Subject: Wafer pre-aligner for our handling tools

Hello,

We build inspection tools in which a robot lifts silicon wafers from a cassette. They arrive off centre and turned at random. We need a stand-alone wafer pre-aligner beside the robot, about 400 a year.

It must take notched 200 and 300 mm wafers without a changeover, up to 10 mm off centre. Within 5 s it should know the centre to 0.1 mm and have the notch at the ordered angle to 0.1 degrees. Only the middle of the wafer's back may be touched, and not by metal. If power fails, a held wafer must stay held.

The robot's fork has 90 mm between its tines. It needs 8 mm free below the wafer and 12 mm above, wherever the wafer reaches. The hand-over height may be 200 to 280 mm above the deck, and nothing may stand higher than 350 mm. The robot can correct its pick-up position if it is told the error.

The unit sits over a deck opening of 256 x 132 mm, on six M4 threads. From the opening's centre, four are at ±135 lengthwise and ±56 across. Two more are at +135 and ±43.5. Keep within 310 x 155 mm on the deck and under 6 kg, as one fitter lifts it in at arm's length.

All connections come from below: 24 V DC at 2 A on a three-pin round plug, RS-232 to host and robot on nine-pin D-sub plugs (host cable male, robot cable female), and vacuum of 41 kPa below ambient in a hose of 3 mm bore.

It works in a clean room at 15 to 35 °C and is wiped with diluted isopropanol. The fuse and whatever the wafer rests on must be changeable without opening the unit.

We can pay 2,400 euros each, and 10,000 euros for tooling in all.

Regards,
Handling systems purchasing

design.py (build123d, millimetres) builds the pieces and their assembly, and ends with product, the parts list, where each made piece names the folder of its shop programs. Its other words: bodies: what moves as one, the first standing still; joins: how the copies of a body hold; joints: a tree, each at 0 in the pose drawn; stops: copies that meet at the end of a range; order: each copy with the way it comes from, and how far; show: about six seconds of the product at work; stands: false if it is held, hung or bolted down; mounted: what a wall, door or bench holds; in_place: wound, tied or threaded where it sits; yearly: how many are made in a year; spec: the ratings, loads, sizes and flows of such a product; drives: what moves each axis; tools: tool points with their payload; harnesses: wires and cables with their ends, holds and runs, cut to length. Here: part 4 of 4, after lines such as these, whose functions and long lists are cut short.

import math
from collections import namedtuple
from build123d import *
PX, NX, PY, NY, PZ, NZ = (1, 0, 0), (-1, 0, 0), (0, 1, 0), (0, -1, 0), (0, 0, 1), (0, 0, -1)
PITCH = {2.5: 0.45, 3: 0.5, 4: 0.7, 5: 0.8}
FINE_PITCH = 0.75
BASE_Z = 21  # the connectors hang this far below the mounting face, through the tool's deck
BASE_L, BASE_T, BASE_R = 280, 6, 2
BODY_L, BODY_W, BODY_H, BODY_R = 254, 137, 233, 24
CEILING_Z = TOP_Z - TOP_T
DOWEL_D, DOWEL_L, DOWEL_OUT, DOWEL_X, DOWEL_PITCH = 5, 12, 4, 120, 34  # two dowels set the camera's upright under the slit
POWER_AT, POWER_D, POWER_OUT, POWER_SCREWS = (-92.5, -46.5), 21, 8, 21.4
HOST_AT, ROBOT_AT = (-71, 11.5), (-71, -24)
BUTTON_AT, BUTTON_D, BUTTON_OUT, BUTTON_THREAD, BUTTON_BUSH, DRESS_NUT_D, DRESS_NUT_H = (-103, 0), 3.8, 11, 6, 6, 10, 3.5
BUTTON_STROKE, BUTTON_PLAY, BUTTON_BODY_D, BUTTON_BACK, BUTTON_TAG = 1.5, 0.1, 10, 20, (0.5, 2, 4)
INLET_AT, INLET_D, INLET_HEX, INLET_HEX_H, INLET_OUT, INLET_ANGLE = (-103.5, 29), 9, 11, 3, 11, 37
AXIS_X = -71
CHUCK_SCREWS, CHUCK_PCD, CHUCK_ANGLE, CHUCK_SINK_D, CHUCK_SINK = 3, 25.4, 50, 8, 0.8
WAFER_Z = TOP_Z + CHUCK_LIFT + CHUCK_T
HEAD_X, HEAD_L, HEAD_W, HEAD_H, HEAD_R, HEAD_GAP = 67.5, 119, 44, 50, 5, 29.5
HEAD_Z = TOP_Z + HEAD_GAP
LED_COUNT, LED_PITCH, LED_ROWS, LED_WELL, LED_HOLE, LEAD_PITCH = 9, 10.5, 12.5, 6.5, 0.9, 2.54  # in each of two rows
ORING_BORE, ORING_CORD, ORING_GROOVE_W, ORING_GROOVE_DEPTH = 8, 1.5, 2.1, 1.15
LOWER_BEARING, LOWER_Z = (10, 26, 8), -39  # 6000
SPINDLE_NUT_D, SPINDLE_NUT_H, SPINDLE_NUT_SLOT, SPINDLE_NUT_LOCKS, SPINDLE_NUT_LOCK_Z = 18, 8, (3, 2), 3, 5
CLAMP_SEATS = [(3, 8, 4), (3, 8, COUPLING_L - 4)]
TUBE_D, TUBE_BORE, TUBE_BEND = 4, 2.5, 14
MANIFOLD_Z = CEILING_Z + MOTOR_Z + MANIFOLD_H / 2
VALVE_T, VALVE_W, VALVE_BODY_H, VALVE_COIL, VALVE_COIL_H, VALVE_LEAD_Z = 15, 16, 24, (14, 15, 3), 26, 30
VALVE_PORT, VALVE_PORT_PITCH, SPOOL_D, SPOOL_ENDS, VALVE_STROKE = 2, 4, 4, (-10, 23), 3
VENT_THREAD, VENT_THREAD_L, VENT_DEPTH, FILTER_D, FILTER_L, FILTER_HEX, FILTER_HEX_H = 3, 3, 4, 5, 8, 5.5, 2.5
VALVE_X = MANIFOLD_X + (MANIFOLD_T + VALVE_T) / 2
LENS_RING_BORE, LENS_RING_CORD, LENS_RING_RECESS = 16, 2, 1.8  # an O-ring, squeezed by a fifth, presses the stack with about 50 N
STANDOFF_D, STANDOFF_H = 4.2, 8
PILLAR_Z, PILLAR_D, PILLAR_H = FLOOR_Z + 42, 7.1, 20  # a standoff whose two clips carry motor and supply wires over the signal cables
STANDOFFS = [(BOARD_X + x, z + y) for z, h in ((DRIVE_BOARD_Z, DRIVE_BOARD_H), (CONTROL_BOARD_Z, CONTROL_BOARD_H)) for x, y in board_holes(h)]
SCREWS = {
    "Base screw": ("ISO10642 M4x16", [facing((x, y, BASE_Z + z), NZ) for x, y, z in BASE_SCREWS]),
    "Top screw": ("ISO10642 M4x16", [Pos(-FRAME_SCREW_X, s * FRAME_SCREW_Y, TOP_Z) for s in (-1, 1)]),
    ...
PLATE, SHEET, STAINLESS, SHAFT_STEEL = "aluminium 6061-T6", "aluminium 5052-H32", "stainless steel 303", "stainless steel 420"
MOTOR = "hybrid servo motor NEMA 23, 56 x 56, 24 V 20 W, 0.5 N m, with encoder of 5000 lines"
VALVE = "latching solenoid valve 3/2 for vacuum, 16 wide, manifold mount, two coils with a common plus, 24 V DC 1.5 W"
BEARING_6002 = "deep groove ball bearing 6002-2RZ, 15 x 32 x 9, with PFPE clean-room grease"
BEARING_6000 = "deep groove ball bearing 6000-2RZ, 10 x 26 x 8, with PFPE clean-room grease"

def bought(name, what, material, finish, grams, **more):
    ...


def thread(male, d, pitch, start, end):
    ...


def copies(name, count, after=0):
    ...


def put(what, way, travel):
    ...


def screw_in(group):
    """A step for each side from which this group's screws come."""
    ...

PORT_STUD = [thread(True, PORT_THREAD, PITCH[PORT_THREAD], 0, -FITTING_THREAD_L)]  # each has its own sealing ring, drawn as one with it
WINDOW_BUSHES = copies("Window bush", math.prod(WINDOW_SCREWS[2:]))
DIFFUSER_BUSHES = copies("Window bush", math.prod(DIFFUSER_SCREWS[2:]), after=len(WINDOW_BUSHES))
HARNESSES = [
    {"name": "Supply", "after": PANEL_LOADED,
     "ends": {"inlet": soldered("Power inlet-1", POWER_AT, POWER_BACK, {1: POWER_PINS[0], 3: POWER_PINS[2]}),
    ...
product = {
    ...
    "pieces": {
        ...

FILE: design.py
        **bought("Inlet elbow", "swivel elbow hose barb M5, hose 3 mm, with sealing washers", "brass", "brass", 5, threads=PORT_STUD),
        **bought("Straight fitting", "push-in pneumatic fitting M5, 4 mm tube, straight, 10 bar", "brass", "nickel", 7.7, threads=PORT_STUD),
        **bought("Elbow fitting", "push-in elbow M5, 4 mm tube, swivelling, 10 bar", "pbt", "black plastic", 5.2, threads=PORT_STUD),
        **bought("Supply tube", "polyurethane tube 4 x 2.5, 180 long", "TPU", "blue plastic", 1.7, flexible=True, tube=TUBE_D),
        **bought("Chuck tube", "polyurethane tube 4 x 2.5, 85 long", "TPU", "blue plastic", 0.8, flexible=True, tube=TUBE_D),
        **bought("Valve body", VALVE, "pbt", "black plastic", 34,
                 threads=[{"male": False, "d": VENT_THREAD, "pitch": PITCH[VENT_THREAD],
                           "from": [VALVE_T / 2, 0, VALVE_PORT_PITCH], "to": [VALVE_T / 2 - VENT_DEPTH, 0, VALVE_PORT_PITCH]}]),
        **bought("Valve spool", VALVE, "stainless steel", "steel", 3),
        **bought("Valve gasket", "interface gasket of the 16 mm manifold valve, NBR, 1 thick", "rubber NBR", "black rubber", 0.04),
        **bought("Vent filter", "sintered stainless breather filter M3, 5 um", "stainless steel", "stainless steel", 1,
                 threads=[thread(True, VENT_THREAD, PITCH[VENT_THREAD], 0, -VENT_THREAD_L)]),
        **bought("Vacuum sensor", "vacuum sensor M5, 0 to -100 kPa, 24 V, output 1 to 5 V", "stainless steel", "steel", 12, threads=PORT_STUD),
        **bought("Rotary seal", "rotary shaft seal 14 x 22 x 4, type A, FKM", "rubber FKM", "black rubber", 1.9),
        **bought("Wave washer", "wave spring washer for bearing 6002, 31.6 x 26.4 x 0.4, 50 N as fitted", "spring steel", "bright steel", 0.75, flexible=True),
        **bought("Circlip", "bore circlip DIN 472 26 x 1.2, groove 27.2 x 1.3", "spring steel", "blackened spring steel", 1.6, flexible=True),
        **bought("Spindle nut", "precision lock nut M10 x 0.75, 18 x 8, radial screws", "alloy steel 42CrMo4", "blackened steel", 9,
                 threads=[thread(False, LOWER_BEARING[0], FINE_PITCH, 0, SPINDLE_NUT_H)]),
        **bought("Coupling", "clamp-hub servo coupling with steel bellows, 2 N m, bores 8 and 8", "aluminium hubs, stainless steel bellows", "aluminium", 28,
                 threads=[{"male": False, "d": 3, "pitch": PITCH[3], "from": [-0.5, y, z], "to": [-8, y, z]} for _, y, z in CLAMP_SEATS]),
        **bought("Motor case", MOTOR, "aluminium and steel", "black paint", 720),
        **bought("Motor shaft", MOTOR, STAINLESS, "steel", 30),
        **bought("Front lens", "singlet lens 20 mm, plano-convex, f 25 mm, glass", "glass", "clear glass", 3.3),
        **bought("Middle lens", "singlet lens 12 mm, biconcave, f -20 mm, glass", "glass", "clear glass", 0.7),
        **bought("Rear lens", "singlet lens 12 mm, plano-convex, f 30 mm, glass", "glass", "clear glass", 0.6),
        **bought("Line sensor", "CMOS line sensor Hamamatsu S11639-01, 2048 pixels of 14 um, 24 pins, 5 V", "LCP and quartz glass", "dark grey plastic", 2.2),
        **bought("Grommet", "rubber grommet for a 25 mm hole, 25 x 19, 2 mm panel", "rubber", "black rubber", 3, flexible=True),
        **bought("Small grommet", "rubber grommet for a 16 mm hole, 16 x 12, 2 mm panel", "rubber", "black rubber", 1.5, flexible=True),
        **bought("Cable clip", "nylon P-clip 3 mm, 10 wide, M4, black", "pa6", "black plastic", 0.5),
        **bought("Harness clip", "nylon P-clip 4 mm, 10 wide, M4, black", "pa6", "black plastic", 0.55),
        **bought("Tie mount", "cable tie mount 19 x 19, with acrylic adhesive", "pa6", "white plastic", 0.8),
        **bought("Jack washer", "spring lock washer M3, DIN 127 B, 3.1 x 6.2 x 0.8", "stainless steel", "stainless steel", 0.1),
        **bought("Lock washer", "spring lock washer M4, DIN 127 B, 4.1 x 7.6 x 0.9", "stainless steel", "stainless steel", 0.2),
        **bought("Upper inner ring", BEARING_6002, "bearing steel 100Cr6", "steel", 9),
        **bought("Upper outer ring", BEARING_6002, "bearing steel 100Cr6", "steel", 21),
        **bought("Lower inner ring", BEARING_6000, "bearing steel 100Cr6", "steel", 5),
        **bought("Lower outer ring", BEARING_6000, "bearing steel 100Cr6", "steel", 14),
        "O-ring": {"bought": f"ORING {ORING_BORE}x{ORING_CORD}", "material": "rubber FKM"},
        "Lens O-ring": {"bought": f"ORING {LENS_RING_BORE}x{LENS_RING_CORD}", "material": "rubber FKM"},
        "LED": {"bought": "LED 5", "finish": "red plastic"},
        "Dowel": {"bought": f"ISO2338 {DOWEL_D}x{DOWEL_L}", "finish": "stainless steel"},
        "Clip standoff": {"bought": f"STANDOFF M4x{PILLAR_H}"},
        "Standoff": {"bought": f"STANDOFF M3x{STANDOFF_H}"},
        **{name: {"bought": what, "finish": "stainless steel"}
           for name, what in (("Jack nut", "ISO4032 M3"), ("Inlet nut", "ISO4032 M2.5"), ("Washer", "ISO7089 M4"), ("Hood washer", "ISO7089 M3"),
                              ("Clip washer", "ISO7089 M4"))},
        **{group: {"bought": name, "finish": "stainless steel"} for group, (name, _) in SCREWS.items()},
    },
    "bodies": {
        "frame": ["Base plate-1"],
        "rotor": ["Chuck-1", *copies("Chuck screw", CHUCK_SCREWS), "O-ring-1", "Spindle-1", "Upper inner ring-1", "Lower inner ring-1", "Bearing spacer-1",
                  "Spindle nut-1", "Coupling-1", *copies("Coupling screw", 2), "Motor shaft-1"],
        "spool": ["Valve spool-1"],
        "button": ["Reset plunger-1"],
    },
    "joins": [
        ["Label-1", "Cover-1", "glue"],
        ["Serial label-1", "Connector panel-1", "glue"],
        ["Tie mount-1", "Connector panel-1", "glue"],
        *[[dowel, "Right upright-1", "press"] for dowel in copies("Dowel", 2)],  # m6 in H7, a light drive fit; the top plate shuts them in
        ["Upper inner ring-1", "Spindle-1", "press"],  # k5; the wave washer keeps it on its shoulder
        ["Lower inner ring-1", "Spindle-1", "press"],  # k5; the nut keeps it on its shoulder
        *[[seal, "Spindle housing-1", "press"] for seal in copies("Rotary seal", 2)],
        ["Coupling-1", "Spindle-1", "clamp"],
        ["Coupling-1", "Motor shaft-1", "clamp"],
        *[[fitting, "Supply tube-1", "press"] for fitting in copies("Straight fitting", 2)],  # held by the fittings' grab rings
        *[[fitting, "Chuck tube-1", "press"] for fitting in copies("Elbow fitting", 2)],  # likewise
        # Self-clinching: the sheet flows into an undercut that isn't drawn
        *[[insert, "Board carrier-1", "press"] for insert in copies("Standoff", len(STANDOFFS)) + ["Clip standoff-1"]],
        *[[led, "Lamp board-1", "solder"] for led in copies("LED", 2 * LED_COUNT)],
        ["Line sensor-1", "Sensor board-1", "solder"],
        *[[lens, "Lens barrel-1", "glue"] for lens in ("Middle lens-1", "Front lens-1")],  # elastic polyurethane cement of low outgassing, in the wells
        ["Lens retainer-1", "Lens barrel-1", "glue"],  # the same cement locks its thread
    ],
    "joints": [
        {"name": "theta", "type": "hinge", "on": "frame", "moves": "rotor", "at": [AXIS_X, 0, CEILING_Z], "axis": PZ},
        {"name": "valve", "type": "slide", "on": "frame", "moves": "spool", "at": [VALVE_X, 0, MANIFOLD_Z], "axis": PZ, "range": [0, VALVE_STROKE]},
        {"name": "reset", "type": "slide", "on": "frame", "moves": "button", "at": [*BUTTON_AT, BASE_Z], "axis": PZ, "range": [0, BUTTON_STROKE]},
    ],
    "stops": [  # the springs that keep valve and button at 0, and the magnet that latches the valve's other end, aren't drawn
        *[{"joint": "valve", "at": at, "between": ["Valve spool-1", "Valve body-1"]} for at in (0, VALVE_STROKE)],
        *[{"joint": "reset", "at": at, "between": ["Reset plunger-1", "Reset switch-1"]} for at in (0, BUTTON_STROKE)],
    ],
    "drives": [
        {"joint": "theta", "by": ["Motor case-1", "Motor shaft-1"], "rated": 0.3, "peak": 0.5, "speed": 360, "brake": False},
        {"joint": "valve", "by": ["Valve body-1", "Valve spool-1"], "rated": 6, "peak": 6, "speed": 150, "brake": False},
    ],
    "tools": [{"on": "Chuck-1", "at": [AXIS_X, 0, WAFER_Z], "payload_kg": 0.13}],  # a 300 mm wafer
    "harnesses": HARNESSES,
    "order": [
        {"put": ["Base plate-1"]},
        put(["Left upright-1", "Right upright-1"], PZ, 20), *screw_in("Base screw"), put(copies("Dowel", 2), PZ, 12),
        {"group": "carrier", "steps": [
            {"put": ["Board carrier-1"]}, put(copies("Standoff", len(STANDOFFS)), PY, 12), put("Clip standoff-1", PY, 24),
            put(["Grommet-1", "Small grommet-1"], NY, 10)]},
        put("@carrier", NY, 50), *screw_in("Carrier screw"),
        put(["Drive board-1", "Controller board-1"], NY, 30), *screw_in("Board screw"),
        {"group": "retainer", "steps": [{"put": ["Lens retainer-1"]}, put("Lens O-ring-1", NZ, 5)]},
        {"group": "lens", "steps": [  # each well is filled as its lens goes in; the cement cures with the retainer home
            {"put": ["Lens barrel-1"]}, put("Rear lens-1", PZ, 30), put("Aperture stop-1", PZ, 25), put("Middle lens-1", PZ, 25),
            put("Lens spacer-1", PZ, 20), put("Front lens-1", PZ, 20), put("@retainer", PZ, 15), put("Focus lock ring-1", NZ, 20)]},
        {"group": "detector", "steps": [{"put": ["Sensor board-1"]}, put("Line sensor-1", PZ, 10)]},
        {"group": "camera", "steps": [
            {"put": ["Camera bracket-1"]}, put("Sensor hood-1", NZ, 10), put(copies("Hood washer", 4), PZ, 10), *screw_in("Hood screw"),
            put("@detector", NZ, 12), *screw_in("Sensor board screw"), put("@lens", PZ, 20)]},
        put("@camera", PY, 90), *screw_in("Bracket screw"),
        {"group": "shaft", "steps": [{"put": ["Spindle-1"]}, put(["Upper inner ring-1", "Upper outer ring-1"], NZ, 75)]},
        {"group": "valve block", "steps": [
            {"put": ["Manifold-1"]}, put("Straight fitting-2", NZ, 8), put("Elbow fitting-1", PY, 8), put("Vacuum sensor-1", NY, 8),
            put("Valve gasket-1", PX, 5), put(["Valve body-1", "Valve spool-1"], PX, 10), *screw_in("Valve screw"), put("Vent filter-1", PX, 8)]},
        {"group": "cartridge", "steps": [
            {"put": ["Spindle housing-1"]}, put("Rotary seal-1", PZ, 25), put("Rotary seal-2", NZ, 25), put("Wave washer-1", PZ, 20), put("@shaft", PZ, 80),
            put(["Lower inner ring-1", "Lower outer ring-1"], NZ, 36), put("Circlip-1", NZ, 30), put("Bearing spacer-1", NZ, 30),
            put("Spindle nut-1", NZ, 25), put("Motor mount-1", NZ, 30),
            {"put": ["Mount screw-1", "Mount screw-2"], "path": [[0, 0, -18], [0, -20, 0]]},
            {"put": ["Mount screw-3", "Mount screw-4"], "path": [[0, 0, -18], [0, 20, 0]]},
            put("Coupling-1", NZ, 45), put(["Motor case-1", "Motor shaft-1"], NZ, 25), *screw_in("Motor screw"), *screw_in("Coupling screw"),
            put("Elbow fitting-2", PY, 8), put("@valve block", PX, 20), *screw_in("Manifold screw"),
            {"put": ["Chuck tube-1"], "in_place": "threaded"}]},  # bent by hand and pushed into both fittings
        {"group": "deck", "steps": [{"put": ["Top plate-1"]}, put("@cartridge", NZ, 20), *screw_in("Housing screw")]},
        put("@deck", PZ, 180), *screw_in("Top screw"),  # it slips onto the dowels by hand
        put("Head post-1", PZ, 10), put(copies("Washer", 2), PZ, 45), put(copies("Lock washer", 2), PZ, 45), *screw_in("Post screw"),
        put("Slit mask-1", PZ, 10), put("Window gasket-1", PZ, 10), put("Window-1", PZ, 10),
        put(WINDOW_BUSHES, PZ, 10), *screw_in("Window screw"),
        put("Inset plate-1", PZ, 10), *screw_in("Inset screw"),
        {"group": "light bar", "steps": [{"put": ["Lamp board-1"]}, put(copies("LED", 2 * LED_COUNT), NZ, 10)]},
        {"group": "lamp", "steps": [
            {"put": ["Lamp housing-1"]}, put("@light bar", PZ, 12), *screw_in("Lamp board screw"),
            put("Diffuser gasket-1", NZ, 10), put("Diffuser-1", NZ, 10), put(DIFFUSER_BUSHES, NZ, 10), *screw_in("Diffuser screw")]},
        put("@lamp", PZ, 20), *screw_in("Beam screw"),
        {"group": "panel", "steps": [
            {"put": ["Connector panel-1"]}, put("Fuse holder-1", NZ, 32), put("Fuse holder nut-1", PZ, 30),
            put(["Power inlet-1", "Host connector-1", "Robot connector-1"], PZ, 15),
            *screw_in("Inlet screw"), put(copies("Inlet nut", 4), PZ, 12), put(copies("Jack screw", 4), NZ, 12),
            put(copies("Jack washer", 4), PZ, 12), put(copies("Jack nut", 4), PZ, 12), put("Fuse-1", NZ, 35), put("Fuse cap-1", NZ, 15),
            put(["Reset switch-1", "Reset plunger-1"], PZ, 16), put("Dress nut-1", NZ, 14),
            put("Bulkhead-1", NZ, 12), put("Bulkhead nut-1", PZ, 10), put("Inlet elbow-1", NZ, 8), put("Straight fitting-1", PZ, 8),
            put("Tie mount-1", PZ, 10)]},  # its wires are soldered on the bench, and their plugs go up through the base plate ahead of it
        put("@panel", NZ, 35), *screw_in("Panel screw"),
        {"put": ["Supply tube-1"], "in_place": "threaded"},  # led under the encoder and pushed into both fittings
        put("Lock washer-3", PX, 6), *screw_in("Earth screw"),
        put(["Cable clip-1", "Cable clip-2", "Harness clip-1"], NX, 10), put("Harness clip-2", NY, 10), put("Harness clip-3", NY, 10),
        put(copies("Clip washer", 3), NX, 10), put("Clip washer-4", NY, 10), *screw_in("Clip screw"),
        put("O-ring-1", PZ, 10), put("Chuck-1", PZ, 15), *screw_in("Chuck screw"),  # then focus and hood are set on a reference wafer, and locked
        put("Hatch-1", NZ, 10), *screw_in("Hatch screw"),
        put("Cover-1", NY, 75), put("Cover-2", PY, 75), *screw_in("Cover screw"),
        put("Head cover-1", PZ, 40), *screw_in("Head screw"),
        put("Label-1", NY, 10), put("Serial label-1", NZ, 10),
    ],

    "show": [
        {"light": True, "seconds": 0.4},
        {"move": {"theta": 360}, "seconds": 2.4},  # scan the edge
        {"move": {"theta": 200}, "seconds": 1.2},  # bring the notch to its angle
        {"move": {"valve": VALVE_STROKE}, "seconds": 0.4},  # release
        {"move": {"theta": 0}, "seconds": 1.2},  # back for the next wafer
        {"move": {"valve": 0}, "seconds": 0.4},  # grip
    ],
    "stands": False,
    "mounted": ["Base plate-1"],
    "spec": {
        "size": [BASE_L, BODY_W, HEAD_Z + HEAD_H],
        "grams": 5100,
        "volts": 24, "watts": 48,  # the rating, 2 A at most; at full load it draws about half of that
        "wafer": 300, "rpm": 60, "mbar": 600, "range_c": [15, 35],
        "vacuum": ["Chuck-1", "Spindle-1", "Spindle housing-1", "Manifold-1"],
        "mates": [
            ["Chuck-1", "wafer chuck 300", [AXIS_X, 0, WAFER_Z], PZ],  # a centre chuck, not a full-face one: it leaves the edge to the camera
            ["Base plate-1", "deck holes 270 x 112", [0, 0, BASE_Z], NZ],
            ["Host connector-1", "D-sub 9 female", [*HOST_AT, BASE_Z], NZ],
            ["Robot connector-1", "D-sub 9 male", [*ROBOT_AT, BASE_Z], NZ],
            ["Power inlet-1", "round plug 3 pins", [*POWER_AT, BASE_Z], NZ],
            ["Inlet elbow-1", "hose barb 3"],
        ],
        "work": [{"drive": "theta", "by": "motor", "out": "theta", "travel": 360, "newtons": 75, "rated": 300}],
        "flows": [{"of": "vacuum", "bar": 0.41, "in": [*INLET_AT, BASE_Z - INLET_OUT - 4], "out": [AXIS_X, 0, WAFER_Z - 3],
                   "open": {"valve": 0}, "shut": {"valve": VALVE_STROKE}, "bore": 1}],
    },
}
